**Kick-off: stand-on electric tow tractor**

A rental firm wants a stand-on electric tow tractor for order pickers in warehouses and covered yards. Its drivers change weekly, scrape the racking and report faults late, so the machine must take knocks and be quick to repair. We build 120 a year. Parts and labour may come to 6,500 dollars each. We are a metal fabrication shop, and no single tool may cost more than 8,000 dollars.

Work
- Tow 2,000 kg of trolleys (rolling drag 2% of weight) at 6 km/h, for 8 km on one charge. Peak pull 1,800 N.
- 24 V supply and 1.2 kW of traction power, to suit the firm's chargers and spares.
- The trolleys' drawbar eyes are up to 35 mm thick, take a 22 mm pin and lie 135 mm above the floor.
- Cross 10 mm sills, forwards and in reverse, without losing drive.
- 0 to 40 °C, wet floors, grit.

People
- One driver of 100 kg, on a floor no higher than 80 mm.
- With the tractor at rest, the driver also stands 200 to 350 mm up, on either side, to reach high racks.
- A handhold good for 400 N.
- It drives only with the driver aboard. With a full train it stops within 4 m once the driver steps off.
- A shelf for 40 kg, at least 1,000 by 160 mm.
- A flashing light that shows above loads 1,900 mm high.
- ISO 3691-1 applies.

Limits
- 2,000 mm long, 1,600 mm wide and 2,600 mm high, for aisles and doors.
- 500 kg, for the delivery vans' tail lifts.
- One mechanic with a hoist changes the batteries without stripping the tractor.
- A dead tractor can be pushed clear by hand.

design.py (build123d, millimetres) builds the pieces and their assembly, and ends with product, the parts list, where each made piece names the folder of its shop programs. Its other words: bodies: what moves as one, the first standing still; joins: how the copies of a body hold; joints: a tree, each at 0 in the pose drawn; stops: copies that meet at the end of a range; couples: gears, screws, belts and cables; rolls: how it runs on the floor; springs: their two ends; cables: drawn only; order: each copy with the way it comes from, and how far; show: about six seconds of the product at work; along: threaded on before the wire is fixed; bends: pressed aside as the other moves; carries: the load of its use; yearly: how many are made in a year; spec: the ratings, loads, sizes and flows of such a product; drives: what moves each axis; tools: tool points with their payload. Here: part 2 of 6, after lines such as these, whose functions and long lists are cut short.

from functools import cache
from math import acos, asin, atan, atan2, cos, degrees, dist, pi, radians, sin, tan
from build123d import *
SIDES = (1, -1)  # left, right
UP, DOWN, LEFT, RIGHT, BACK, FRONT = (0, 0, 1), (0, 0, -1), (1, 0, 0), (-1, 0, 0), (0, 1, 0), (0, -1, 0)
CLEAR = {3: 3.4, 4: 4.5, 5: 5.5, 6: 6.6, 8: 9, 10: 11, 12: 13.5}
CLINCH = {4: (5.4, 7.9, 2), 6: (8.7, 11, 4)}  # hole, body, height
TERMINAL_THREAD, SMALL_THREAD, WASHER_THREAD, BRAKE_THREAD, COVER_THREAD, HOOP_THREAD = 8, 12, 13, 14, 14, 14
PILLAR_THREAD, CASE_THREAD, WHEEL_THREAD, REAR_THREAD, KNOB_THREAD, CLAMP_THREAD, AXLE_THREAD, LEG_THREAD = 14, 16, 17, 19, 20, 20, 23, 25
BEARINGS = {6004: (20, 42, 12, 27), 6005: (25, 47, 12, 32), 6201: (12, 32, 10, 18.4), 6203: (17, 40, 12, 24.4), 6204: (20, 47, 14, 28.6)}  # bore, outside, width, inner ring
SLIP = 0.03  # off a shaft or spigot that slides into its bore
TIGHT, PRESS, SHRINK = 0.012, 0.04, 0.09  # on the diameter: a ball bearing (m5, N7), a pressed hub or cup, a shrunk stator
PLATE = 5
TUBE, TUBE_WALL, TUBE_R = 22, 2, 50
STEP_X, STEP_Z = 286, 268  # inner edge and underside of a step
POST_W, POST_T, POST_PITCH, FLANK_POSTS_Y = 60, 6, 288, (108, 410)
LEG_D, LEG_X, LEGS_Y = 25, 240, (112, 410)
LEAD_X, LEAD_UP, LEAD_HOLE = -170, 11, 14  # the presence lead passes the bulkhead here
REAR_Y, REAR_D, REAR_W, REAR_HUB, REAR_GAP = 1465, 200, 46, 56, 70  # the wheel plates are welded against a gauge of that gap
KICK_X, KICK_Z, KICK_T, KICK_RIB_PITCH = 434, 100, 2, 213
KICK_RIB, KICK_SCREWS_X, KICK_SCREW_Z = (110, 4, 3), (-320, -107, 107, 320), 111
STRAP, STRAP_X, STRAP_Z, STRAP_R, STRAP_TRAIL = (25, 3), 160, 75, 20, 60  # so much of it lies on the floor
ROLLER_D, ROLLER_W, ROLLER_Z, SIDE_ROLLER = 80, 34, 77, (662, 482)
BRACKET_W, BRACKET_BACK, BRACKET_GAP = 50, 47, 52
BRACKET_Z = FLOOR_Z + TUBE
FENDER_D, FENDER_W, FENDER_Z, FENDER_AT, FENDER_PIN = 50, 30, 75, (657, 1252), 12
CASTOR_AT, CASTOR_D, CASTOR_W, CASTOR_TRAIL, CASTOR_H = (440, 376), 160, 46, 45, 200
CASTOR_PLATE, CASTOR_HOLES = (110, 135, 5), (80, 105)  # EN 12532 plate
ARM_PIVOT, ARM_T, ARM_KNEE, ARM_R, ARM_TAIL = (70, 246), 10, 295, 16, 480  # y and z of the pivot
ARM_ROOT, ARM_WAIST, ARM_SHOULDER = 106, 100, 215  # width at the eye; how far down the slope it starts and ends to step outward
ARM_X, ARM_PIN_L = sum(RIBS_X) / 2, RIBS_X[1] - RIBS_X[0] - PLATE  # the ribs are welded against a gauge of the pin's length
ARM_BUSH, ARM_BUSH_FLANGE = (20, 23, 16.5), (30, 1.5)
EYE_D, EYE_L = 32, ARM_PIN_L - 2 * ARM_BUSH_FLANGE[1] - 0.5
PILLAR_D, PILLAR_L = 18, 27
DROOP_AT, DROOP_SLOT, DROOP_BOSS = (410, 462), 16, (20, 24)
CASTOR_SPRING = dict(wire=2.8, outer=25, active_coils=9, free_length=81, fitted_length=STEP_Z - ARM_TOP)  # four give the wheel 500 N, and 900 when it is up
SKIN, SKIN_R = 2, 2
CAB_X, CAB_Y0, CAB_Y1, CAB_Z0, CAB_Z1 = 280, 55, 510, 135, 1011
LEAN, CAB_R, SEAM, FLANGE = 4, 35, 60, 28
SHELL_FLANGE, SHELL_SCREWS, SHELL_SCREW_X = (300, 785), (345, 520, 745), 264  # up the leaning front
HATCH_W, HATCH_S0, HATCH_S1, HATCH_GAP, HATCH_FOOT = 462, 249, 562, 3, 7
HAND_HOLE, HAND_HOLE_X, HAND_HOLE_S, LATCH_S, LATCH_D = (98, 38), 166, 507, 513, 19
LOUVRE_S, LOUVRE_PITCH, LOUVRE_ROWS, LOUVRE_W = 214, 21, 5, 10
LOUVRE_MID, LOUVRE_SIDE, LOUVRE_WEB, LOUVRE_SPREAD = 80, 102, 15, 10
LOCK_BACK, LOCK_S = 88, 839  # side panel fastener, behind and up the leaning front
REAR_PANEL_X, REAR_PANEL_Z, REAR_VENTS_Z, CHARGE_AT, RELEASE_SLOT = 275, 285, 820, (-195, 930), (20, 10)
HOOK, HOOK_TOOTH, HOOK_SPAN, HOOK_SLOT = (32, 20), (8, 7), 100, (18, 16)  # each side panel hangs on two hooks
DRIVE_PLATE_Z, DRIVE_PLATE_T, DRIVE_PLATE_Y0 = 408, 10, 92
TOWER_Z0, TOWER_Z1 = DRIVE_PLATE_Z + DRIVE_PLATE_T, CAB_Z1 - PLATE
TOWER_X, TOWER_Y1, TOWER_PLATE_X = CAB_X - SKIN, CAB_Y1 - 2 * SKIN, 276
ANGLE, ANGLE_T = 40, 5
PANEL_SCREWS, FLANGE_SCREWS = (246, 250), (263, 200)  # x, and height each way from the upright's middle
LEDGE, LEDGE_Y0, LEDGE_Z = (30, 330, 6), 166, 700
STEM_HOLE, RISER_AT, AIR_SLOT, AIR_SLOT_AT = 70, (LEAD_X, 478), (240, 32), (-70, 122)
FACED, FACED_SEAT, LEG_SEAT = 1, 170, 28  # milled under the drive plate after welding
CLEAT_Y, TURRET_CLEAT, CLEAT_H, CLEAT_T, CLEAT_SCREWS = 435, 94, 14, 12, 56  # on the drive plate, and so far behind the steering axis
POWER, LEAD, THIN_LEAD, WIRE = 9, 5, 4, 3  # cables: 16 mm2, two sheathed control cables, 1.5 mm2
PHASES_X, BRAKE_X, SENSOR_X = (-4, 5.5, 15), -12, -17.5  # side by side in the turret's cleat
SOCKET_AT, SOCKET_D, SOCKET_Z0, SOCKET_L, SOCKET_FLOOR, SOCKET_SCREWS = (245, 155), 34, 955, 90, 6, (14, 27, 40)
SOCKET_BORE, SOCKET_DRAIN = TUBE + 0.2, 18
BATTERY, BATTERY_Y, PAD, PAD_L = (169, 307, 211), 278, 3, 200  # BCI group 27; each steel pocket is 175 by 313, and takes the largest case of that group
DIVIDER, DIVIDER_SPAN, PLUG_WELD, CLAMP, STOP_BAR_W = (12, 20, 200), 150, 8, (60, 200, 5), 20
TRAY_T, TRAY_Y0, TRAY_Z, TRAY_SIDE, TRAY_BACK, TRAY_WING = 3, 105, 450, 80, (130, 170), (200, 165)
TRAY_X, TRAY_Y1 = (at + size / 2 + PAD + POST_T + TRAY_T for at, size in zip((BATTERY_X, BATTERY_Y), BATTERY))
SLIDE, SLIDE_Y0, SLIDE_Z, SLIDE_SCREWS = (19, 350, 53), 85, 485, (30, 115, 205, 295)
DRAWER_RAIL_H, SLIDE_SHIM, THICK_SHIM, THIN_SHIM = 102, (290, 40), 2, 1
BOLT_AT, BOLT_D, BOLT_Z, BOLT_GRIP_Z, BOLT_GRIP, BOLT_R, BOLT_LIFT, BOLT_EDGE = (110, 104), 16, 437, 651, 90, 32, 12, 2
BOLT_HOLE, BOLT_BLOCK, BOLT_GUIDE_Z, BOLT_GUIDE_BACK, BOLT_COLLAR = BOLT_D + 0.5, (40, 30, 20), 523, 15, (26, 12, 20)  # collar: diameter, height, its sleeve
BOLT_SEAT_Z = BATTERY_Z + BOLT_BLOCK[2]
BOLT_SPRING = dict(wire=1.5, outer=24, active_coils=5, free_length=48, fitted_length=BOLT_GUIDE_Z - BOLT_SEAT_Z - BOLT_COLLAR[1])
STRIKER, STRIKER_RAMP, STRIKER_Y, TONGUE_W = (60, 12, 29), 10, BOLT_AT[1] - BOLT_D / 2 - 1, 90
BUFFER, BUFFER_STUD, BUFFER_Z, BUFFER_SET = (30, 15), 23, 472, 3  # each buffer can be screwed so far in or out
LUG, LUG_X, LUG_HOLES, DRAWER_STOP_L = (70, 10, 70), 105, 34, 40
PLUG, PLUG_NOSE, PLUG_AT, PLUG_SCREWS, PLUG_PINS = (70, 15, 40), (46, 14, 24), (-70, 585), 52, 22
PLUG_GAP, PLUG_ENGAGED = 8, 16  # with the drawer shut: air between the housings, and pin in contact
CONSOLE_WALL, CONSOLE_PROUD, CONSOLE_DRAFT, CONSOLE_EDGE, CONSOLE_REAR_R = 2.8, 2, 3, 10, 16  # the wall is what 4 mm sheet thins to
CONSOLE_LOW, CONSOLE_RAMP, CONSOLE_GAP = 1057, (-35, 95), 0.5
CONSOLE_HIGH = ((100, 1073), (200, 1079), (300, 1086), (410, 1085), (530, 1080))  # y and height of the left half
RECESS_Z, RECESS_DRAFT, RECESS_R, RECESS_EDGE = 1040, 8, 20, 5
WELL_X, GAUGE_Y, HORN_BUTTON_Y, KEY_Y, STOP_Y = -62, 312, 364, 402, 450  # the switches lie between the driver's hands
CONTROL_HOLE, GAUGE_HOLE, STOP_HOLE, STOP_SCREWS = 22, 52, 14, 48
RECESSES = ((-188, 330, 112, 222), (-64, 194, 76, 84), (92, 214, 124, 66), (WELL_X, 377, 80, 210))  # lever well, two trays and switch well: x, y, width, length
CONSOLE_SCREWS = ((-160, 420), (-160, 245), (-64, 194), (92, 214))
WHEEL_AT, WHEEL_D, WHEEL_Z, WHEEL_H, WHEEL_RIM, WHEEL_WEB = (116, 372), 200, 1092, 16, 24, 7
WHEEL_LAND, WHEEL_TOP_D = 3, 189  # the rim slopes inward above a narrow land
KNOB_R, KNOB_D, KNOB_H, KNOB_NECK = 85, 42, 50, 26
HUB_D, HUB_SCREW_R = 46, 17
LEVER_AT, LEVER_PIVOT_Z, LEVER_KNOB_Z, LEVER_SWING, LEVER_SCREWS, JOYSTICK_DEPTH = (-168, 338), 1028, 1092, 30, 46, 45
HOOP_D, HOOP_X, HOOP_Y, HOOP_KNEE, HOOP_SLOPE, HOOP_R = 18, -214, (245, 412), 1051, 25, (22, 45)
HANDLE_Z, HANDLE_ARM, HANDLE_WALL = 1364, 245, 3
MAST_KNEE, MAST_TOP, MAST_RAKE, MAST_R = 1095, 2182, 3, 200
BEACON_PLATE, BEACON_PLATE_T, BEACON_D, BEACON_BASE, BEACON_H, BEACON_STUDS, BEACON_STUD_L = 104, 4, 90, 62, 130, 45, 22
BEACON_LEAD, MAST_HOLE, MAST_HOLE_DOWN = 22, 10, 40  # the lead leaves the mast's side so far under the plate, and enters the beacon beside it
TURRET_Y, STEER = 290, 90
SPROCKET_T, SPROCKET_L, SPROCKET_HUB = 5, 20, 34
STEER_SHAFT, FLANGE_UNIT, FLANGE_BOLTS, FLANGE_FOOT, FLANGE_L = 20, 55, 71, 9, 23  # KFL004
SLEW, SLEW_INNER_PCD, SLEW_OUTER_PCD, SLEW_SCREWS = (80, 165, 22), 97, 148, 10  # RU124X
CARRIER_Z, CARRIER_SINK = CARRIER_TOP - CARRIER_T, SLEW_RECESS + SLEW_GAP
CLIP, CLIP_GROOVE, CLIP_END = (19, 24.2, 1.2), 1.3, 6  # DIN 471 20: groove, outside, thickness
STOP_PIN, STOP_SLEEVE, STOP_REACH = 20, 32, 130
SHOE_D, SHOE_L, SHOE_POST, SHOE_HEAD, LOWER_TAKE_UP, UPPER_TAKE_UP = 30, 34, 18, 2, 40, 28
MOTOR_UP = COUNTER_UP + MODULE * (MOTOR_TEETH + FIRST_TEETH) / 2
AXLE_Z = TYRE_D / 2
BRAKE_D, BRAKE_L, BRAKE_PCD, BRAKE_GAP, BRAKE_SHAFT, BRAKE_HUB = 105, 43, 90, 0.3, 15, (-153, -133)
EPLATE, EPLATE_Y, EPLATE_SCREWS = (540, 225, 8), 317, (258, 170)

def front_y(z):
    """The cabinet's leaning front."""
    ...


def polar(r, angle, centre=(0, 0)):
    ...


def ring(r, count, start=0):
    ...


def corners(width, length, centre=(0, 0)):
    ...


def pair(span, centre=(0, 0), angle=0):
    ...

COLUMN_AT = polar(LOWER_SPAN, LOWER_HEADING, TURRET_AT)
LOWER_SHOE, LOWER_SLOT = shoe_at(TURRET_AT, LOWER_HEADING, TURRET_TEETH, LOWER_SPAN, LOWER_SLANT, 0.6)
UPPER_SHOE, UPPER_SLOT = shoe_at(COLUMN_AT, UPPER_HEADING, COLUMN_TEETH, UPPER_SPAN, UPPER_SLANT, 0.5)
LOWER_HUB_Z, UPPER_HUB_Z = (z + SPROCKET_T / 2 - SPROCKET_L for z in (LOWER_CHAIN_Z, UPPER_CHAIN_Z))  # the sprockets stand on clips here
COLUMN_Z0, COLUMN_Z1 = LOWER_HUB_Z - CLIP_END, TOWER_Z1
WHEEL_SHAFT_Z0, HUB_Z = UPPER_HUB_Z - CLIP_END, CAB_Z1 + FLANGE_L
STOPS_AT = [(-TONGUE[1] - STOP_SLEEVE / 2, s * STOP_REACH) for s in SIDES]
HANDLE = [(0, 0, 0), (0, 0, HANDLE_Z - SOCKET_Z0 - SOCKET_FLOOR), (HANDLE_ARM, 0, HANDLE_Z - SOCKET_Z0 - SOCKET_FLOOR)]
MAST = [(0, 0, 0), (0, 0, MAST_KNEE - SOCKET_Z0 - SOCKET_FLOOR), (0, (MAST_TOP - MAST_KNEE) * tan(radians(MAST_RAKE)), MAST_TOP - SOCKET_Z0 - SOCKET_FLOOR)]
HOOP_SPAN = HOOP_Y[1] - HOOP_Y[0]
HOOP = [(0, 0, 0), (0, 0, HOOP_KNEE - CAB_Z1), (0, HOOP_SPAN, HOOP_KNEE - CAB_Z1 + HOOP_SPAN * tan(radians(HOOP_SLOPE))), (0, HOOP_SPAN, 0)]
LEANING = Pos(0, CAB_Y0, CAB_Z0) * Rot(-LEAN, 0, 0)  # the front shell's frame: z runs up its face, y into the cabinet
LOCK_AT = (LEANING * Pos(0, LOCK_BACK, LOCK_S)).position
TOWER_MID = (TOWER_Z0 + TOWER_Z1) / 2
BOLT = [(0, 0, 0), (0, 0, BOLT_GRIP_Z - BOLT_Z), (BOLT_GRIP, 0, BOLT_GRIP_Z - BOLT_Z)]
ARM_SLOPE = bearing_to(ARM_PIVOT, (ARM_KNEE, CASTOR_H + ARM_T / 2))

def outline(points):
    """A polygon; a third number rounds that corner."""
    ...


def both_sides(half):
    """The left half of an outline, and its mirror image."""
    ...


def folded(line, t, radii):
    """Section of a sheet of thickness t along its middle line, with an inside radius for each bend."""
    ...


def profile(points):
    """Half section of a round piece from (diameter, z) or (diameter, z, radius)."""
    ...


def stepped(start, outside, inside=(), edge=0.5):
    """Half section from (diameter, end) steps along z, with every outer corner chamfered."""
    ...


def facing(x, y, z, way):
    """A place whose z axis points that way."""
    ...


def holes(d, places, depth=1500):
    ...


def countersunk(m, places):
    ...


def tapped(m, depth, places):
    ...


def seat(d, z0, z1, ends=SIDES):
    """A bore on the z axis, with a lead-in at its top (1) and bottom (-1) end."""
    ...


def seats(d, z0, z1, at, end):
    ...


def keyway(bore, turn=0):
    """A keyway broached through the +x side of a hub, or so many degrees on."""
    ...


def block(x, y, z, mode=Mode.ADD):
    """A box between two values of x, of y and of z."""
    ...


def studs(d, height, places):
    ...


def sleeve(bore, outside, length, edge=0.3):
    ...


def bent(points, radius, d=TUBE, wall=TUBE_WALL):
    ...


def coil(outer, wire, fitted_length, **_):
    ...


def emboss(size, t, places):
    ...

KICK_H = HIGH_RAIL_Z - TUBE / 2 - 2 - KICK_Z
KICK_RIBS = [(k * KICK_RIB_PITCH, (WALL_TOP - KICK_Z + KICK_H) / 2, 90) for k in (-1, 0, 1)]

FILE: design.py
def make_kick_panel():
    with BuildPart() as part:
        block((-KICK_X, KICK_X), (0, KICK_H), (0, KICK_T))
        emboss(KICK_RIB, KICK_T, KICK_RIBS)
        holes(CLEAR[5], [(x, KICK_SCREW_Z - KICK_Z) for x in KICK_SCREWS_X])
    return part.part


def make_antistatic_strap():
    """Screwed to a bare spot of the wall, it hangs through the base plate and trails on the floor. Origin on the screw, at the wall."""
    width, t = STRAP
    floor = t / 2 - STRAP_Z
    with BuildPart() as part:
        extrude(Plane.YZ * folded([(t / 2, width / 2), (t / 2, floor), (t + STRAP_R + STRAP_TRAIL, floor)], t, [STRAP_R]), amount=width / 2, both=True)
        holes(CLEAR[5], [facing(0, t, 0, BACK)])
    return part.part


# ================================================================ Free wheels
def roller_tongue(back):
    """Round about the roller's axis, and reaching so far toward -x."""
    with BuildSketch() as sketch:
        Circle(BRACKET_W / 2)
        Rectangle(back, BRACKET_W, align=(Align.MAX, Align.CENTER))
        Circle(CLEAR[12] / 2, mode=Mode.SUBTRACT)
    return sketch.sketch


@cache
def make_roller_bracket():
    """Stands on the base plate, and reaches over the roller."""
    back, top, reach = -BRACKET_BACK - PLATE / 2, BRACKET_GAP + 1.5 * PLATE, BRACKET_W / 2
    with BuildPart() as part:
        extrude(Plane.XZ * folded([(back, -TUBE), (back, top), (reach, top)], PLATE, [PLATE]), amount=reach, both=True)
        extrude(roller_tongue(2 * BRACKET_BACK), amount=2 * top, both=True, mode=Mode.INTERSECT)
    return part.part


@cache
def make_roller_plate():
    with BuildPart() as part:
        extrude(roller_tongue(BRACKET_BACK), amount=PLATE)
    return part.part


ROLLER_BOSS_H = ROLLER_Z - BRACKET_Z - PLATE


@cache
def make_roller_boss():
    with BuildPart() as part:
        revolve(stepped(0, [(26, ROLLER_BOSS_H - 2), (18, ROLLER_BOSS_H)]), Axis.Z)
        holes(12, [(0, 0)])
    return part.part


def make_roller_spacer():
    return sleeve(12.2, 17, ROLLER_W - 2 * BEARINGS[6201][2])


def make_roller_washer():
    return sleeve(12.2, 17, BRACKET_GAP - ROLLER_BOSS_H - ROLLER_W)


@cache
def make_guide_roller():
    d, width = BEARINGS[6201][1] - PRESS, BEARINGS[6201][2]
    with BuildPart() as part:
        revolve(profile([(d, 0), (ROLLER_D, 0, 5), (ROLLER_D, ROLLER_W, 5), (d, ROLLER_W), (d, ROLLER_W - width), (d - 4, ROLLER_W - width), (d - 4, width), (d, width)]), Axis.Z)
    return part.part


FENDER_PIN_L = FENDER_Z + FENDER_W + 0.5 - BRACKET_Z


@cache
def make_fender_pin():
    with BuildPart() as part:
        revolve(stepped(0, [(20, FENDER_Z - BRACKET_Z), (FENDER_PIN - 0.2, FENDER_PIN_L)]), Axis.Z)
        tapped(6, WASHER_THREAD, [(0, 0, FENDER_PIN_L)])
    return part.part


def make_fender_roller():
    return sleeve(FENDER_PIN, FENDER_D, FENDER_W, 1.5)


def make_fender_washer():
    return sleeve(CLEAR[6], 26, 3)


@cache
def make_rear_tyre():
    with BuildPart() as part:
        revolve(profile([(REAR_D - 40, -REAR_W / 2), (REAR_D, -REAR_W / 2, 7), (REAR_D, REAR_W / 2, 7), (REAR_D - 40, REAR_W / 2)]), Axis.Z)
    return part.part


@cache
def make_rear_hub():
    d, width = BEARINGS[6204][1] - PRESS, BEARINGS[6204][2]
    half = [(d - 6, REAR_HUB / 2 - width), (d, REAR_HUB / 2 - width), (d, REAR_HUB / 2), (d + 14, REAR_HUB / 2), (d + 20, 6, 4), (REAR_D - 58, 6, 4), (REAR_D - 52, REAR_W / 2), (REAR_D - 40, REAR_W / 2)]
    with BuildPart() as part:
        revolve(profile([*half, *[(d, -z, *r) for d, z, *r in reversed(half)]]), Axis.Z)
    return part.part


@cache
def make_rear_axle():
    bore, _, width, _ = BEARINGS[6204]
    end, shoulder = REAR_GAP / 2, REAR_HUB / 2 - width
    with BuildPart() as part:
        revolve(stepped(-end, [(bore + TIGHT, -shoulder), (26, shoulder), (bore + TIGHT, end)]), Axis.Z)
        tapped(10, REAR_THREAD, [(0, 0, end), facing(0, 0, -end, DOWN)])
    return part.part


def make_rear_spacer():
    return sleeve(20.2, 27, (REAR_GAP - REAR_HUB) / 2)


ARM_HOLES = corners(*CASTOR_HOLES, CASTOR_AT)


@cache
def make_left_arm():
    """In the vehicle's frame. It slopes from its eye down to the castor, and steps outward under the outer rib."""
    (x0, _), (x1, _) = pair(-ARM_ROOT, (ARM_X, 0))
    (inner, _), (outer, _) = pair(-CASTOR_PLATE[0], CASTOR_AT)
    level_z = CASTOR_H + ARM_T / 2
    section = folded([polar(EYE_D / 2, ARM_SLOPE, ARM_PIVOT), (ARM_KNEE, level_z), (ARM_TAIL, level_z)], ARM_T, [ARM_R])
    slope = Plane((0, *ARM_PIVOT), LEFT, (0, *polar(1, ARM_SLOPE + 90)))
    with BuildPart() as part:
        extrude(Plane.YZ.offset(x0) * section, amount=outer - x0, dir=LEFT)
        for waste in ([(x0, ARM_WAIST / 2), (inner, ARM_SHOULDER), (inner, ARM_TAIL), (x0, ARM_TAIL)], [(x1, 0), (outer, 0), (outer, ARM_SHOULDER), (x1, ARM_WAIST)]):
            extrude(slope * outline(waste), amount=STEP_Z - CASTOR_H, both=True, mode=Mode.SUBTRACT)
        fillet(part.edges().filter_by(Axis.Z).group_by(Axis.Y)[-1], 10)
        with BuildSketch(Plane.XY.offset(CASTOR_H)):
            with Locations((DROOP_AT[0], DROOP_AT[1] - 1)):
                SlotOverall(DROOP_SLOT, CLEAR[10] + 1, rotation=90)
        extrude(amount=ARM_T, mode=Mode.SUBTRACT)
        holes(10, ARM_HOLES)
    return part.part


def make_right_arm():
    with BuildPart() as part:
        mirror(make_left_arm(), about=Plane.YZ)
    return part.part


@cache
def make_arm_eye():
    with BuildPart() as part:
        Cylinder(EYE_D / 2, EYE_L)
        add(seat(ARM_BUSH[1], -EYE_L / 2, EYE_L / 2), mode=Mode.SUBTRACT)
    return part.part


@cache
def make_arm_bush():
    """Its flange lies on z = 0."""
    (bore, outside, length), (flange, thickness) = ARM_BUSH, ARM_BUSH_FLANGE
    with BuildPart() as part:
        revolve(stepped(thickness - length, [(outside + PRESS, 0), (flange, thickness)], [(bore, thickness)], 0.3), Axis.Z)
    return part.part


@cache
def make_arm_pin():
    with BuildPart() as part:
        revolve(stepped(-ARM_PIN_L / 2, [(ARM_BUSH[0] - 2 * SLIP, ARM_PIN_L / 2)], edge=1), Axis.Z)
        tapped(10, REAR_THREAD, [(0, 0, ARM_PIN_L / 2), facing(0, 0, -ARM_PIN_L / 2, DOWN)])
    return part.part


@cache
def make_castor_pillar():
    """Hangs under the step and centres a spring. The rear ones end the arm's rise."""
    with BuildPart() as part:
        revolve(stepped(0, [(PILLAR_D, PILLAR_L)]), Axis.Z)
        tapped(8, PILLAR_THREAD, [(0, 0, PILLAR_L)])
    return part.part


@cache
def make_droop_boss():
    """Takes the screw on which the springs hold the arm down. It is set so that the castor just meets a level floor, and set again as the tyres wear."""
    d, length = DROOP_BOSS
    with BuildPart() as part:
        studs(d, length, [(0, 0)])
        holes(10, [(0, 0)])
    return part.part


@cache
def make_castor_spring():
    return coil(**CASTOR_SPRING)


SWIVEL_Z = CASTOR_H - CASTOR_PLATE[2] - 13


@cache
def make_castor_plate():
    with BuildPart() as part:
        with BuildSketch(Plane.XY.offset(CASTOR_H - CASTOR_PLATE[2])):
            RectangleRounded(*CASTOR_PLATE[:2], 12)
        extrude(amount=CASTOR_PLATE[2])
        holes(CLEAR[10], corners(*CASTOR_HOLES))
        revolve(profile([(0, SWIVEL_Z - 6), (24, SWIVEL_Z - 6), (24, SWIVEL_Z), (92, SWIVEL_Z, 4), (92, CASTOR_H - 1), (0, CASTOR_H - 1)]), Axis.Z)
    return part.part


@cache
def make_castor_fork():
    crown, axle, inside = SWIVEL_Z - 12, CASTOR_D / 2, CASTOR_W / 2 + 6
    with BuildPart() as part:
        revolve(profile([(0, crown), (90, crown), (90, SWIVEL_Z, 5), (24.1, SWIVEL_Z), (24.1, SWIVEL_Z - 6), (0, SWIVEL_Z - 6)]), Axis.Z)
        leg = outline([(-30, crown + 4), (-30, crown - 8), (12, crown - 35, 60), (CASTOR_TRAIL - 14, axle - 16, 12), (CASTOR_TRAIL + 18, axle - 16, 14), (CASTOR_TRAIL + 12, crown - 30, 40), (30, crown + 4)])
        for s in SIDES:
            extrude(Plane.YZ.offset(s * inside) * leg, amount=4 * s)
        with Locations(facing(0, CASTOR_TRAIL, axle, LEFT)):
            Cylinder(6, 2 * inside + 2)
        for s in SIDES:
            with BuildSketch(Plane.YZ.offset(s * (inside + 4))):
                with Locations((CASTOR_TRAIL, axle)):
                    RegularPolygon(9, 6, major_radius=False)
            extrude(amount=7 * s)
    return part.part


@cache
def make_castor_hub():
    half = [(12.1, CASTOR_W / 2 + 5.9), (30, CASTOR_W / 2 + 5.9), (48, CASTOR_W / 2 - 4), (CASTOR_D - 58, CASTOR_W / 2 - 8), (CASTOR_D - 52, CASTOR_W / 2), (CASTOR_D - 44, CASTOR_W / 2)]
    with BuildPart() as part:
        revolve(profile([*half, *[(d, -z) for d, z in reversed(half)]]), Axis.Z)
    return part.part


@cache
def make_castor_tyre():
    with BuildPart() as part:
        revolve(profile([(CASTOR_D - 44, -CASTOR_W / 2), (CASTOR_D, -CASTOR_W / 2, 12), (CASTOR_D, CASTOR_W / 2, 12), (CASTOR_D - 44, CASTOR_W / 2)]), Axis.Z)
    return part.part


# ================================================================ Tower
UPRIGHT_HOLES_X, UPRIGHT_LOCK_Y = SHELL_SCREW_X - TOWER_X, LOCK_BACK - SEAM
REAR_UPRIGHT_HOLES = [(x - TOWER_X, s * z) for x, z in (PANEL_SCREWS, FLANGE_SCREWS) for s in SIDES]
LEDGE_HOLES = pair(EPLATE_SCREWS[1], (0, EPLATE_Y - LEDGE_Y0), 90)
STOP_PIN_L = TOWER_Z0 - CARRIER_Z - 2
CLEAT_HOLES, TURRET_CLEAT_HOLES = (pair(CLEAT_SCREWS, (0, y)) for y in (CLEAT_Y, TURRET_CLEAT))
LEG_HOLES = [(s * LEG_X, y) for s in SIDES for y in LEGS_Y]
INNER_RING_HOLES, OUTER_RING_HOLES = (ring(pcd / 2, SLEW_SCREWS) for pcd in (SLEW_INNER_PCD, SLEW_OUTER_PCD))


def shoe_slot(at, outward, take_up):
    """The shoe's bolt slides inward in it as the chain wears."""
    with BuildSketch() as slot:
        with Locations(polar(3 - take_up / 2, outward, at)):
            SlotCenterToCenter(take_up, CLEAR[8], rotation=outward)
    return slot.sketch


def from_turret(points):
    return [(x, y - TURRET_Y) for x, y in points]


@cache
def drive_plate_blank():
    """As it is welded into the tower. Origin on the steering axis."""
    front, toe, (left, _), (right, _) = DRIVE_PLATE_Y0 - TURRET_Y, STRIKER_Y - STRIKER[1] - 1 - TURRET_Y, *pair(TONGUE_W, BOLT_AT)
    tongue = [(right, front, 4), (right, toe, 4), (left, toe, 4), (left, front, 4)]  # the striker stands on it
    with BuildPart() as part:
        extrude(outline([*tongue, *both_sides([(TOWER_PLATE_X, front, 22), (TOWER_PLATE_X, TOWER_Y1 - TURRET_Y)])]), amount=DRIVE_PLATE_T)
        extrude(shoe_slot(*from_turret([LOWER_SHOE]), LOWER_SLOT, LOWER_TAKE_UP), amount=DRIVE_PLATE_T, mode=Mode.SUBTRACT)
        with BuildSketch():
            with Locations(*from_turret([AIR_SLOT_AT])):  # cooling air from the louvres; the plate stays whole behind the striker
                SlotOverall(*AIR_SLOT)
        extrude(amount=DRIVE_PLATE_T, mode=Mode.SUBTRACT)
        holes(STEM_HOLE - 4, [(0, 0)])
        holes(4, from_turret(CLEAT_HOLES))
        holes(CLEAR[12], from_turret(LEG_HOLES))
        holes(STEER_SHAFT + 6, from_turret([COLUMN_AT]))
        holes(8, from_turret(pair(FLANGE_BOLTS, COLUMN_AT)))
        holes(STOP_PIN + 0.3, STOPS_AT)
        holes(LEAD_HOLE, from_turret([RISER_AT]))
    return part.part


def make_drive_plate():
    """The seats of slewing ring and legs are milled after welding. They stay bare, and so do the spots under the washers."""
    blank = drive_plate_blank()
    with BuildPart() as part:
        add(blank)
        holes(FACED_SEAT, [(0, 0)], FACED)
        holes(LEG_SEAT, from_turret(LEG_HOLES), FACED)
        seats(STEM_HOLE, FACED, DRIVE_PLATE_T, (0, 0), -1)
        holes(CLEAR[5], INNER_RING_HOLES)
    return part.part


def make_top_plate():
    with BuildPart() as part:
        extrude(outline(both_sides([(TOWER_PLATE_X, front_y(CAB_Z1) + 5, 31), (TOWER_PLATE_X, TOWER_Y1, 6)])), amount=PLATE)
        extrude(shoe_slot(UPPER_SHOE, UPPER_SLOT, UPPER_TAKE_UP), amount=PLATE, mode=Mode.SUBTRACT)
        holes(SOCKET_D + 0.3, [(s * SOCKET_AT[0], SOCKET_AT[1]) for s in SIDES])
        holes(STEER_SHAFT + 6, [WHEEL_AT, COLUMN_AT])
        holes(CLEAR[8], [*pair(FLANGE_BOLTS, WHEEL_AT), *pair(FLANGE_BOLTS, COLUMN_AT), *[(HOOP_X, y) for y in HOOP_Y]])
        holes(42, [LEVER_AT])
        holes(4, corners(LEVER_SCREWS, LEVER_SCREWS, LEVER_AT))
        holes(5, CONSOLE_SCREWS)
        holes(GAUGE_HOLE + 4, [(WELL_X, GAUGE_Y)])
        holes(CONTROL_HOLE + 4, [(WELL_X, y) for y in (HORN_BUTTON_Y, KEY_Y)])
        holes(STOP_HOLE, [(WELL_X, STOP_Y)])
        holes(CLEAR[5], pair(STOP_SCREWS, (WELL_X, STOP_Y)))
    return part.part


def angle_section(x, y):
    """Angle bar with its corner on the origin and its legs toward the signs of x and y."""
    return outline([(0, 0), (x * ANGLE, 0), (x * ANGLE, y * ANGLE_T), (x * ANGLE_T, y * ANGLE_T), (x * ANGLE_T, y * ANGLE), (0, y * ANGLE)])


def level(z, back=0):
    """A horizontal plane at that height, in the front shell's frame or one so far behind it."""
    return Plane((LEANING * Pos(0, back)).inverse() * Pos(0, 0, z))


@cache
def make_left_upright():
    """In the front shell's frame, with its corner on the z axis."""
    with BuildPart() as part:
        extrude(angle_section(-1, 1), amount=CAB_Z1)
        split(bisect_by=level(TOWER_Z0, SEAM), keep=Keep.TOP)
        split(bisect_by=level(TOWER_Z1, SEAM), keep=Keep.BOTTOM)
        holes(CLEAR[6], [facing(UPRIGHT_HOLES_X, 0, s, FRONT) for s in SHELL_SCREWS])
        holes(5, [facing(0, UPRIGHT_LOCK_Y, LOCK_S, LEFT)])
    return part.part


def make_right_upright():
    with BuildPart() as part:
        mirror(make_left_upright(), about=Plane.YZ)
    return part.part


@cache
def make_rear_upright():
    with BuildPart() as part:
        extrude(angle_section(-1, -1), amount=(TOWER_Z1 - TOWER_Z0) / 2, both=True)
        holes(5, [facing(x, 0, z, BACK) for x, z in REAR_UPRIGHT_HOLES])
    return part.part


@cache
def make_ledge():
    width, length, thickness = LEDGE
    with BuildPart() as part:
        block((-width / 2, width / 2), (0, length), (0, thickness))
        holes(6, LEDGE_HOLES)
    return part.part


@cache
def make_drawer_rail():
    with BuildPart() as part:
        extrude(outline([(15, 0), (SLIDE[1] - 15, 0), (SLIDE[1] - 15, DRAWER_RAIL_H, 8), (15, DRAWER_RAIL_H, 8)]), amount=PLATE)
        holes(CLEAR[5], [(y, SLIDE_Z - TOWER_Z0) for y in SLIDE_SCREWS])
    return part.part


@cache
def shim_strip(thickness):
    """Each slide always has one of 2 and one of 1. What fills the gap lies between rail and track, and the rest under the screws' heads, so that the tips always end 1 short of the web's inner face."""
    with BuildPart() as part:
        with BuildSketch():
            with Locations(((SLIDE_SCREWS[0] + SLIDE_SCREWS[-1]) / 2, 0)):
                RectangleRounded(*SLIDE_SHIM, 4)
        extrude(amount=thickness)
        holes(CLEAR[5], [(y, 0) for y in SLIDE_SCREWS])
    return part.part


def make_slide_shim():
    return shim_strip(THICK_SHIM)


def make_thin_slide_shim():
    return shim_strip(THIN_SHIM)


def make_plug_bracket():
    height = PLUG_AT[1] - TOWER_Z0
    with BuildPart() as part:
        extrude(outline(both_sides([(PLUG[0] / 2 + 10, 0), (PLUG[0] / 2 + 5, height + PLUG[2] / 2, 8)])), amount=PLATE)
        holes(CLEAR[5], pair(PLUG_SCREWS, (0, height)))
    return part.part


LUG_TAPS = {8: -LUG_HOLES / 2, 10: LUG_HOLES / 2}  # buffer, stop screw


@cache
def make_buffer_lug():
    """Stands on the drive plate behind the tray, and takes the drawer's blow; +x is outward."""
    with BuildPart() as part:
        Box(*LUG, align=(Align.CENTER, Align.CENTER, Align.MIN))
        for m, x in LUG_TAPS.items():
            holes(m, [facing(x, 0, BUFFER_Z - TOWER_Z0, BACK)])
    return part.part


@cache
def make_socket():
    with BuildPart() as part:
        revolve(stepped(0, [(SOCKET_D, SOCKET_L)]), Axis.Z)
        seats(SOCKET_BORE, SOCKET_FLOOR, SOCKET_L, (0, 0), 1)
        holes(SOCKET_DRAIN, [(0, 0)])
        holes(6, [facing(-SOCKET_D / 2, 0, z, RIGHT) for z in SOCKET_SCREWS], SOCKET_D / 2)
    return part.part


@cache
def make_socket_stay():
    """Ties a socket's foot to the upright behind it."""
    face, toe = front_y(SOCKET_Z0 - PLATE) + SEAM / cos(radians(LEAN)) - SOCKET_AT[1], TOWER_X - ANGLE - SOCKET_AT[0]
    with BuildPart() as part:
        extrude(outline([(-20, -20, 8), (25, -20, 8), (25, face), (toe, face), (toe, face + 12), (-20, face + 12, 5)]), amount=PLATE)
        holes(LEAD_HOLE, [(0, 0)])
    return part.part


@cache
def make_cable_cleat():
    """Two of these pinch the turret's cables between their edges at y = 0."""
    reach = CLEAT_SCREWS / 2 + 8
    with BuildPart() as part:
        block((-reach, reach), (-CLEAT_H, 0), (-CLEAT_T / 2, CLEAT_T / 2))
        with BuildSketch():
            for d, (a, *_, b) in ((POWER, PHASES_X), (LEAD, (SENSOR_X, BRAKE_X))):
                with Locations(((a + b) / 2, 0)):
                    SlotCenterToCenter(b - a, d - 0.3)
        extrude(amount=CLEAT_T, both=True, mode=Mode.SUBTRACT)
        countersunk(4, [facing(s * CLEAT_SCREWS / 2, -CLEAT_H, 0, FRONT) for s in SIDES])
    return part.part


@cache
def grommet(hole, plate):
    bore, lip = hole - 8, hole + 2
    with BuildPart() as part:
        revolve(profile([(bore, -2, 1), (lip, -2, 0.8), (lip, 0), (hole, 0), (hole, plate), (lip, plate), (lip, plate + 2, 0.8), (bore, plate + 2, 1)]), Axis.Z)
    return part.part


@cache
def make_stop_pin():
    with BuildPart() as part:
        studs(STOP_PIN, STOP_PIN_L, [(0, 0)])
    return part.part


# ================================================================ Cabinet
def louvres():
    """Middle and length of each slot."""
    for row in range(LOUVRE_ROWS):
        s, middle = LOUVRE_S - row * LOUVRE_PITCH, LOUVRE_MID + 2 * row * LOUVRE_SPREAD
        yield (0, s), middle
        yield from (((side * (middle / 2 + LOUVRE_WEB + LOUVRE_SIDE / 2), s), LOUVRE_SIDE) for side in SIDES)


def make_front_shell():
    x, back, tip = CAB_X - SKIN / 2, SEAM - SKIN / 2, CAB_X - FLANGE
    section = folded([(-tip, back), (-x, back), (-x, SKIN / 2), (x, SKIN / 2), (x, back), (tip, back)], SKIN, [SKIN_R, CAB_R - SKIN, CAB_R - SKIN, SKIN_R])
    with BuildPart() as part:
        extrude(section, amount=CAB_Z1)
        split(bisect_by=level(CAB_Z0), keep=Keep.TOP)
        split(bisect_by=level(CAB_Z1 - CONSOLE_GAP), keep=Keep.BOTTOM)
        for span in ((-1, SHELL_FLANGE[0]), (SHELL_FLANGE[1], CAB_Z1)):  # the flanges run only beside the uprights
            block((-CAB_X, CAB_X), (SEAM - SKIN - SKIN_R - 1, SEAM), span, Mode.SUBTRACT)
        with BuildSketch(Plane.XZ):
            with Locations((0, (HATCH_S0 + HATCH_S1) / 2)):
                RectangleRounded(HATCH_W, HATCH_S1 - HATCH_S0, 4)
            for middle, length in louvres():
                with Locations(middle):
                    SlotOverall(length, LOUVRE_W)
        extrude(amount=-SKIN, mode=Mode.SUBTRACT)
        holes(CLINCH[6][0], [facing(side * SHELL_SCREW_X, SEAM, s, BACK) for side in SIDES for s in SHELL_SCREWS], 2 * SKIN)
    return part.part

@cache
def make_left_panel():
    """Its outer face lies on x = 0; y and z are the vehicle's."""
    seam = (SEAM + 0.5) / cos(radians(LEAN))
    back = CAB_Y1 - SKIN / 2
    with BuildPart() as part:
        extrude(Plane.XY.offset(CAB_Z0) * folded([(-SKIN / 2, 0), (-SKIN / 2, back), (-FLANGE, back)], SKIN, [SKIN_R]), amount=CAB_Z1 - CONSOLE_GAP - CAB_Z0)
        extrude(Plane.YZ * outline([(-1, 0), (front_y(0) + seam, 0), (front_y(CAB_Z1) + seam, CAB_Z1), (-1, CAB_Z1)]), amount=-SKIN, mode=Mode.SUBTRACT)
        holes(CLEAR[5], [facing(0, LOCK_AT.Y, LOCK_AT.Z, LEFT)])
        holes(CLEAR[5], [facing(FLANGE_SCREWS[0] - CAB_X, CAB_Y1, TOWER_MID + s * FLANGE_SCREWS[1], BACK) for s in SIDES])
    return part.part


def make_right_panel():
    with BuildPart() as part:
        mirror(make_left_panel(), about=Plane.YZ)
    return part.part


@cache
def make_panel_hook():
    """Welded inside a side panel at x = 0. It drops into a slot of the electrics plate, whose top is y = 0."""
    (reach, height), (tooth, drop) = HOOK, HOOK_TOOTH
    with BuildPart() as part:
        extrude(outline([(0, 0), (0, height), (-reach, tooth, 4), (-reach, -drop, 2), (tooth - reach, -drop, 2), (tooth - reach, 0)]), amount=PLATE / 2, both=True)
    return part.part


def make_rear_panel():
    """Faces the driver."""
    with BuildPart() as part:
        with BuildSketch():
            with Locations((0, REAR_PANEL_Z)):
                Rectangle(2 * REAR_PANEL_X, CAB_Z1 - CONSOLE_GAP - REAR_PANEL_Z, align=(Align.CENTER, Align.MIN))
            with Locations((0, REAR_VENTS_Z)):  # warm air leaves here
                with GridLocations(LOUVRE_SIDE + LOUVRE_WEB, LOUVRE_PITCH, 3, 3):
                    SlotOverall(LOUVRE_SIDE, 6, mode=Mode.SUBTRACT)
            with Locations(*pair(BRAKE_PCD, (0, AXLE_Z + MOTOR_UP))):  # on the lock that turns the brake to the rear, a key reaches its release screws here
                SlotOverall(*RELEASE_SLOT, mode=Mode.SUBTRACT)
        extrude(amount=SKIN)
        holes(CLEAR[5], [p for x, z in (PANEL_SCREWS, FLANGE_SCREWS) for p in corners(2 * x, 2 * z, (0, TOWER_MID))])
        holes(CONTROL_HOLE + 0.4, [CHARGE_AT])
    return part.part


def make_hatch():
    with BuildPart() as part:
        extrude(outline(both_sides([(HATCH_W / 2 - HATCH_GAP, HATCH_S0 + HATCH_FOOT, 3), (HATCH_W / 2 - HATCH_GAP, HATCH_S1 - HATCH_GAP, 3)])), amount=SKIN)
        with BuildSketch():
            with Locations(*pair(2 * HAND_HOLE_X, (0, HAND_HOLE_S))):
                RectangleRounded(*HAND_HOLE, 7)
        extrude(amount=SKIN, mode=Mode.SUBTRACT)
        holes(LATCH_D + 0.3, [(0, LATCH_S)])
    return part.part


# ================================================================ Battery drawer
def make_tray():
    """The hatch is welded to its nose, and to the wings of its sides. A hole under each divider places it and takes a plug weld."""
    t, side_y, (wing_y, wing_h) = TRAY_T, (TRAY_Y0, TRAY_Y1 - 20), TRAY_WING
    low, high = (front_y(TRAY_Z + z) + SKIN / cos(radians(LEAN)) for z in (5 * t, wing_h))
    wing = outline([(TRAY_Y0, 5 * t), (wing_y, 5 * t), (wing_y, TRAY_SIDE), (high + 12, wing_h), (high, wing_h), (low, 5 * t)])
    nose = [(front_y(TRAY_Z + z) + (SKIN + t / 2) / cos(radians(LEAN)), z) for z in (TRAY_SIDE, t / 2)]
    along = folded([*nose, (TRAY_Y1 - t / 2, t / 2), (TRAY_Y1 - t / 2, TRAY_BACK[1])], t, [t, t])
    x = TRAY_X - t / 2
    across = folded([(-x, TRAY_SIDE), (-x, t / 2), (x, t / 2), (x, TRAY_SIDE)], t, [t, t])
    with BuildPart() as part:
        extrude(Plane.YZ * along, amount=TRAY_BACK[0], both=True)
        extrude(Plane.XZ.offset(-side_y[1]) * across, amount=side_y[1] - side_y[0])
        for s in SIDES:
            extrude(Plane.YZ.offset(s * x) * wing, amount=t / 2, both=True)
        holes(CLEAR[5], [facing(0, SLIDE_Y0 + y, SLIDE_Z - TRAY_Z, LEFT) for y in SLIDE_SCREWS])
        holes(CLEAR[5], [facing(x, TRAY_Y1, z - TRAY_Z, BACK) for x, z in pair(PLUG_SCREWS, PLUG_AT)], 2 * t)
        holes(BOLT_HOLE, [BOLT_AT], 2 * t)
        holes(PLUG_WELD, DIVIDERS, 2 * t)
    return part.part


def make_drawer_bolt():
    """Drops behind the striker as the drawer shuts. The fingers that pull the drawer lift it through the left hand hole.

    It bears 10 below the tray's floor at most, and holds 14 kN, or 19 g on the drawer, before it yields."""
    rod = bent(BOLT, BOLT_R, BOLT_D, 0)
    with BuildPart() as part:
        add(rod)
        chamfer([rod_end for face in part.faces().filter_by(GeomType.PLANE) for rod_end in face.edges()], BOLT_EDGE)
    return part.part


BLOCK_BACK = BATTERY_Y - BATTERY[1] / 2 - PAD - POST_T - BOLT_AT[1]


def make_bolt_block():
    """Welded to the tray's floor and the front battery stop, so that the batteries' thrust goes straight into the bolt; origin on the bolt."""
    width, length, height = BOLT_BLOCK
    with BuildPart() as part:
        block((-width / 2, width / 2), (BLOCK_BACK - length, BLOCK_BACK), (0, height))
        holes(BOLT_HOLE, [(0, 0)])
    return part.part


def make_bolt_guide():
    """Welded to the tray's nose; origin on the bolt."""
    nose = front_y(BOLT_GUIDE_Z + PLATE) + (SKIN + TRAY_T) / cos(radians(LEAN)) - BOLT_AT[1]
    with BuildPart() as part:
        extrude(outline(both_sides([(BOLT_BLOCK[0] / 2, nose), (BOLT_BLOCK[0] / 2, BOLT_GUIDE_BACK, 8)])), amount=PLATE)
        holes(BOLT_HOLE, [(0, 0)])
    return part.part


BOLT_COLLAR_L = BOLT_GUIDE_Z - BOLT_SEAT_Z - BOLT_LIFT


def make_bolt_collar():
    """Stands on the block, carries the spring, and meets the guide when the bolt is lifted."""
    d, height, neck = BOLT_COLLAR
    with BuildPart() as part:
        revolve(stepped(0, [(d, height), (neck, BOLT_COLLAR_L)], [(BOLT_D + 0.2, BOLT_COLLAR_L)]), Axis.Z)
        holes(5, [facing(-d / 2, 0, height / 2, RIGHT)], d / 2)
    return part.part


def make_bolt_spring():
    return coil(**BOLT_SPRING)


def make_striker():
    """The bolt rides up its ramp, and bears on its face at y = 0 when the tractor brakes or runs into something."""
    with BuildPart() as part:
        Box(*STRIKER, align=(Align.CENTER, Align.MAX, Align.MIN))
        chamfer(part.edges().filter_by(Axis.X).group_by(Axis.Z)[-1].sort_by(Axis.Y)[0], STRIKER_RAMP)
    return part.part


@cache
def make_drawer_buffer():
    """Its face lies on z = 0. It is screwed out until the bolt drops with 1 to spare, and locked. The pair takes 3.2 J, or 0.3 m/s, before the tray meets the stop screws."""
    d, height = BUFFER
    with BuildPart() as part:
        revolve(profile([(0, -height - BUFFER_STUD), (8, -height - BUFFER_STUD), (8, -height), (d, -height), (d, 0, 2), (0, 0)]), Axis.Z)
    return part.part


@cache
def make_battery_stop():
    with BuildPart() as part:
        Box(STOP_BAR_W, POST_T, 2 * TRAY_BACK[0])
    return part.part


@cache
def make_battery_divider():
    """Two stand between the batteries, padded on both sides, and take the clamp's screws."""
    with BuildPart() as part:
        Box(*DIVIDER, align=(Align.CENTER, Align.CENTER, Align.MIN))
        tapped(6, CLAMP_THREAD, [(0, 0, DIVIDER[2])])
    return part.part


@cache
def make_battery_pad():
    """Drawn as it lies, squeezed by a quarter"""
    with BuildPart() as part:
        Box(STOP_BAR_W, PAD, PAD_L)
    return part.part


def make_battery_clamp():
    with BuildPart() as part:
        with BuildSketch():
            RectangleRounded(*CLAMP[:2], 6)
        extrude(amount=CLAMP[2])
        holes(CLEAR[6], pair(DIVIDER_SPAN, angle=90))
    return part.part


POLE_Y, POLE_H = 125, 7


@cache
def make_battery():
    width, length, height = BATTERY
    with BuildPart() as part:
        with BuildSketch():
            RectangleRounded(width, length, 8)
        extrude(amount=height)
        chamfer(part.edges().group_by(Axis.Z)[0], 3)
        with BuildSketch(Plane.XY.offset(height)):
            with Locations((-25, 0), (25, 0)):
                RectangleRounded(26, 200, 6)
        extrude(amount=3)
        studs(18, POLE_H, [(0, s * POLE_Y, height) for s in SIDES])
    return part.part


@cache
def make_slide_track():
    """x runs from the tray's side to the rail."""
    width, length, height = SLIDE
    with BuildPart() as part:
        block((5, width), (0, length), (-height / 2, height / 2))
        block((0, width - 5), (0, length), (4 - height / 2, height / 2 - 4), Mode.SUBTRACT)
        holes(5, [facing(0, y, 0, LEFT) for y in SLIDE_SCREWS])
    return part.part


@cache
def make_slide_runner():
    width, length, height = SLIDE
    with BuildPart() as part:
        block((0, width - 5.1), (0, length), (4.05 - height / 2, height / 2 - 4.05))
        holes(5, [facing(0, y, 0, LEFT) for y in SLIDE_SCREWS])
    return part.part


@cache
def plug_half(pins):
    """Bolted at z = 0. The half on the drawer is always live, and has no bare pins; its nose slides in the other's shroud, and never reaches the bottom."""
    (width, depth, height), (nose_w, nose, nose_h), pin = PLUG, PLUG_NOSE, PLUG_GAP + PLUG_ENGAGED
    with BuildPart() as part:
        with BuildSketch():
            RectangleRounded(width, height, 5)
        extrude(amount=depth)
        with BuildSketch(Plane.XY.offset(depth)):
            if pins:
                RectangleRounded(nose_w + 8, nose_h + 8, 9)
                RectangleRounded(nose_w + 2, nose_h + 2, 6, mode=Mode.SUBTRACT)
            else:
                RectangleRounded(nose_w, nose_h, 5)
        extrude(amount=nose)
        holes(5, pair(PLUG_SCREWS), 10)
        if pins:
            studs(8, pin, [(x, y, depth) for x, y in pair(PLUG_PINS)])
        else:
            holes(8.2, [(x, y, depth + nose) for x, y in pair(PLUG_PINS)], pin + 1)
    return part.part


def make_latch_body():
    """z points out of the hatch, y up."""
    with BuildPart() as part:
        with BuildSketch():
            RectangleRounded(26, 34, 6)
        extrude(amount=4)
        studs(LATCH_D, 8, [(0, 0, -8)])
        holes(12.1, [(0, 0)])
    return part.part


LATCH_SQUARE, CAM_AT = 8, (-11.1, -8.1)


def make_latch_spindle():
    with BuildPart() as part:
        studs(12, 4 - CAM_AT[1], [(0, 0, CAM_AT[1])])
        block((-LATCH_SQUARE / 2, LATCH_SQUARE / 2), (-LATCH_SQUARE / 2, LATCH_SQUARE / 2), (CAM_AT[0] + 0.3, CAM_AT[1]))
        block((-1, 1), (-4, 4), (1, 4), Mode.SUBTRACT)
        holes(5, [(0, 0, CAM_AT[0])], 10)
    return part.part


def make_latch_cam():
    reach, (low, high), tip = HATCH_S1 - LATCH_S + 10, CAM_AT, -SKIN - 1
    with BuildPart() as part:
        extrude(Plane.YZ * outline([(-10, high), (-10, low), (30, low), (38, tip - 3), (reach, tip - 3), (reach, tip), (37, tip), (29, high)]), amount=9, both=True)
        Box(LATCH_SQUARE + 0.1, LATCH_SQUARE + 0.1, 30, mode=Mode.SUBTRACT)
    return part.part


@cache
def make_panel_fastener():
    with BuildPart() as part:
        revolve(profile([(0, -8), (5, -8), (5, 0), (24, 0), (24, 2), (19, 5), (0, 5)]), Axis.Z)
        block((-1.2, 1.2), (-7, 7), (2, 5), Mode.SUBTRACT)
    return part.part


# ================================================================ Console and controls
CONSOLE_HOLES = [(TUBE + 2, (s * SOCKET_AT[0], SOCKET_AT[1])) for s in SIDES] + [(HUB_D + 4, WHEEL_AT), (48, LEVER_AT)]
CONSOLE_HOLES += [(HOOP_D + 5, (HOOP_X, y)) for y in HOOP_Y] + [(CLEAR[5], p) for p in CONSOLE_SCREWS]
CONSOLE_HOLES += [(d, (WELL_X, y)) for d, y in ((GAUGE_HOLE + 0.5, GAUGE_Y), (CONTROL_HOLE + 0.5, HORN_BUTTON_Y), (CONTROL_HOLE + 0.5, KEY_Y), (STOP_HOLE, STOP_Y))]


@cache
def console_body(inset):
    """The console's outer form, or with an inset the form it is drawn over; z = 0 is the cabinet's top."""
    x, wide, (ramp0, ramp1) = CAB_X + CONSOLE_PROUD - inset, CAB_X + 20, CONSOLE_RAMP
    plan = outline(both_sides([(x, front_y(CAB_Z1) - CONSOLE_PROUD + inset, CAB_R + CONSOLE_PROUD - inset), (x, CAB_Y1 + CONSOLE_PROUD - inset, CONSOLE_REAR_R - inset)]))
    with BuildPart() as roof:
        for y, high in CONSOLE_HIGH:
            low, high = CONSOLE_LOW - CAB_Z1 - inset, high - CAB_Z1 - inset
            with BuildSketch(Plane.XZ.offset(-y)):
                with BuildLine():
                    lows, highs = [(-wide, low), (ramp0 - 90, low), (ramp0 - 30, low), (ramp0 + 30, low)], [(ramp1 - 30, high), (ramp1 + 30, high), (ramp1 + 90, high), (wide, high)]
                    BSpline(lows + highs, knots=[0] * 4 + [1, 2, 3, 4] + [5] * 4, degree=3)
                    Polyline((wide, high), (wide, -10), (-wide, -10), (-wide, low))
                make_face()
        loft()
    with BuildPart() as part:
        extrude(plan, amount=100, taper=CONSOLE_DRAFT)
        add(roof.part, mode=Mode.INTERSECT)
        fillet(part.faces().filter_by(GeomType.BSPLINE).sort_by(SortBy.AREA)[-1].edges(), CONSOLE_EDGE - inset)
        for cx, cy, width, length in RECESSES:
            grow = inset / cos(radians(RECESS_DRAFT)) - inset * tan(radians(RECESS_DRAFT))
            with BuildSketch(Plane.XY.offset(RECESS_Z - CAB_Z1 - inset)):
                with Locations((cx, cy)):
                    RectangleRounded(width + 2 * grow, length + 2 * grow, RECESS_R + grow)
            extrude(amount=70, taper=-RECESS_DRAFT, mode=Mode.SUBTRACT)
        top = part.faces().filter_by(GeomType.BSPLINE).sort_by(SortBy.AREA)[-1]
        fillet([e for w in top.inner_wires() for e in w.edges()], RECESS_EDGE + CONSOLE_WALL - inset)
        floors = [f for f in part.faces().filter_by(Plane.XY) if f.center().Z > 1]
        fillet([e for f in floors for e in f.edges()], RECESS_EDGE + inset)
    return part.part


def make_console():
    outer, inner = console_body(0), console_body(CONSOLE_WALL)
    with BuildPart() as part:
        add(outer)
        add(inner, mode=Mode.SUBTRACT)
        for d, place in CONSOLE_HOLES:
            holes(d, [place])
    return part.part


CONSOLE_SPACER_L = RECESS_Z - CONSOLE_WALL - CAB_Z1


def make_console_spacer():
    return sleeve(CLEAR[5], 14, CONSOLE_SPACER_L)


HUB_HOLES = ring(HUB_SCREW_R, 3, 60)


def make_steering_wheel():
    d, rim = WHEEL_D, WHEEL_D - 2 * WHEEL_RIM
    with BuildPart() as part:
        revolve(profile([(0, 0), (d, 0), (d, WHEEL_LAND), (WHEEL_TOP_D, WHEEL_H, 4), (rim, WHEEL_H, 4), (rim - 14, WHEEL_WEB, 6), (0, WHEEL_WEB)]), Axis.Z)
        countersunk(8, [(0, 0, WHEEL_WEB)])
        countersunk(5, [(x, y, WHEEL_WEB) for x, y in HUB_HOLES])
        countersunk(6, [facing(KNOB_R, 0, 0, DOWN)])
    return part.part


HUB_L = WHEEL_Z - HUB_Z


def make_wheel_hub():
    with BuildPart() as part:
        revolve(stepped(0, [(HUB_D, HUB_L)], [(STEER_SHAFT, HUB_L)]), Axis.Z)
        keyway(STEER_SHAFT)
        tapped(5, SMALL_THREAD, [(x, y, HUB_L) for x, y in HUB_HOLES])
    return part.part


def knob_section():
    return profile([(0, 0), (KNOB_NECK, 0), (KNOB_NECK, KNOB_H * 0.3, 25), (KNOB_D + 2, KNOB_H * 0.7, 14), (KNOB_D - 5, KNOB_H, 7), (0, KNOB_H)])


def make_lever_knob():
    with BuildPart() as part:
        revolve(knob_section(), Axis.Z)
        tapped(8, KNOB_THREAD, [facing(0, 0, 0, DOWN)])
    return part.part


def make_spinner_knob():
    with BuildPart() as part:
        revolve(knob_section(), Axis.Z)
        holes(10.1, [(0, 0)], 30)
    return part.part


SPINNER_FOOT = 8


def make_spinner_pin():
    with BuildPart() as part:
        revolve(stepped(0, [(15, 3), (12, SPINNER_FOOT), (10, SPINNER_FOOT + 30)]), Axis.Z)
        holes(6, [(0, 0)], SMALL_THREAD)
    return part.part


LEVER_UP = LEVER_PIVOT_Z - CAB_Z1


def make_joystick_body():
    with BuildPart() as part:
        with BuildSketch():
            RectangleRounded(LEVER_SCREWS + 12, LEVER_SCREWS + 12, 6)
        extrude(amount=3)
        revolve(profile([(0, -JOYSTICK_DEPTH), (40, -JOYSTICK_DEPTH), (40, 0), (44, 0), (44, LEVER_UP + 22, 18), (0, LEVER_UP + 22)]), Axis.Z)
        holes(CLEAR[4], corners(LEVER_SCREWS, LEVER_SCREWS))
        swing = [polar(40, 90 + s * LEVER_SWING, polar(5, 90 + s * (90 + LEVER_SWING), (0, LEVER_UP))) for s in SIDES]
        extrude(Plane.YZ * outline([(0, LEVER_UP - 10), *swing]), amount=4.6, both=True, mode=Mode.SUBTRACT)
        with Locations(facing(0, 0, LEVER_UP, LEFT)):
            Cylinder(7.05, 24.1, mode=Mode.SUBTRACT)
    return part.part


def make_joystick_lever():
    """Origin on its pivot."""
    with BuildPart() as part:
        with Locations(facing(0, 0, 0, LEFT)):
            Cylinder(7, 24)
        studs(8, LEVER_KNOB_Z - LEVER_PIVOT_Z + 16, [(0, 0, 0)])
    return part.part


def make_hoop():
    rod = bent(HOOP, HOOP_R, HOOP_D, 0)
    with BuildPart() as part:
        add(rod)
        tapped(8, HOOP_THREAD, [facing(0, y, 0, DOWN) for y in (0, HOOP_SPAN)])
    return part.part


HANDLE_HOLE, HANDLE_HOLES_Z = 6.2, [z - SOCKET_FLOOR for z in SOCKET_SCREWS]


def make_handle():
    """The socket's screws pass through its near wall, so that it can't turn, and press on its far wall."""
    tube = bent(HANDLE, TUBE_R, TUBE, HANDLE_WALL)
    with BuildPart() as part:
        add(tube)
        holes(HANDLE_HOLE, [facing(TUBE / 2, 0, z, LEFT) for z in HANDLE_HOLES_Z], TUBE / 2)
    return part.part


@cache
def tube_plug(wall):
    """Its ribs are drawn as they lie in the tube"""
    bore = TUBE - 2 * wall
    with BuildPart() as part:
        revolve(profile([(0, -12), (bore - 1, -12), (bore + 2 * PRESS, -10), (bore + 2 * PRESS, 0), (TUBE, 0), (TUBE, 3, 2), (0, 3)]), Axis.Z)
    return part.part


MAST_HOLE_AT = Pos(*MAST[2]) * Rot(-MAST_RAKE, 0, 0) * facing(-TUBE / 2, 0, -MAST_HOLE_DOWN, RIGHT)


def make_mast():
    tube = bent(MAST, MAST_R, TUBE, HANDLE_WALL)
    with BuildPart() as part:
        add(tube)
        holes(MAST_HOLE, [MAST_HOLE_AT], TUBE / 2)
    return part.part


def make_beacon_plate():
    with BuildPart() as part:
        Cylinder(BEACON_PLATE / 2, BEACON_PLATE_T, align=(Align.CENTER, Align.CENTER, Align.MIN))
        holes(THIN_LEAD + 3, [(-BEACON_LEAD, 0)])
        holes(CLEAR[5], pair(BEACON_STUDS, angle=45))
    return part.part


def make_beacon_base():
    with BuildPart() as part:
        revolve(profile([(0, 0), (BEACON_D - 6, 0), (BEACON_D - 2, BEACON_BASE), (0, BEACON_BASE)]), Axis.Z)
        studs(5, BEACON_STUD_L, [(x, y, -BEACON_STUD_L) for x, y in pair(BEACON_STUDS, angle=45)])
    return part.part


def make_beacon_lens():
    height = BEACON_H - BEACON_BASE
    with BuildPart() as part:
        revolve(profile([(0, 0), (BEACON_D - 1, 0), (BEACON_D + 1, height * 0.42, 60), (BEACON_D * 0.56, height, 8), (0, height)]), Axis.Z)
    return part.part


# ================================================================ Steering
SPROCKET_KEY, HUB_KEY = 16, 22
SHAFT_R = STEER_SHAFT / 2 - SLIP
COLUMN_L, WHEEL_SHAFT_L = COLUMN_Z1 - COLUMN_Z0, WHEEL_Z - WHEEL_SHAFT_Z0
COLUMN_KEYS = [(z + SPROCKET_L / 2 - COLUMN_Z0, SPROCKET_KEY) for z in (LOWER_HUB_Z, UPPER_HUB_Z)]
WHEEL_SHAFT_KEYS = [(CLIP_END + SPROCKET_L / 2, SPROCKET_KEY), (WHEEL_SHAFT_L - HUB_L / 2, HUB_KEY)]
# Each sprocket stands on a clip, and the column hangs by a third on its lower bearing. These are the grooves' lower flanks.
COLUMN_GROOVES = [z - COLUMN_Z0 for z in (LOWER_HUB_Z - CLIP_GROOVE, TOWER_Z0 + FLANGE_L, UPPER_HUB_Z - CLIP_GROOVE)]
WHEEL_SHAFT_GROOVES = [CLIP_END - CLIP_GROOVE]


def clip_grooves(flanks):
    for z in flanks:
        revolve(stepped(z, [(STEER_SHAFT + 1, z + CLIP_GROOVE)], [(CLIP[0], z + CLIP_GROOVE)], 0), Axis.Z, mode=Mode.SUBTRACT)
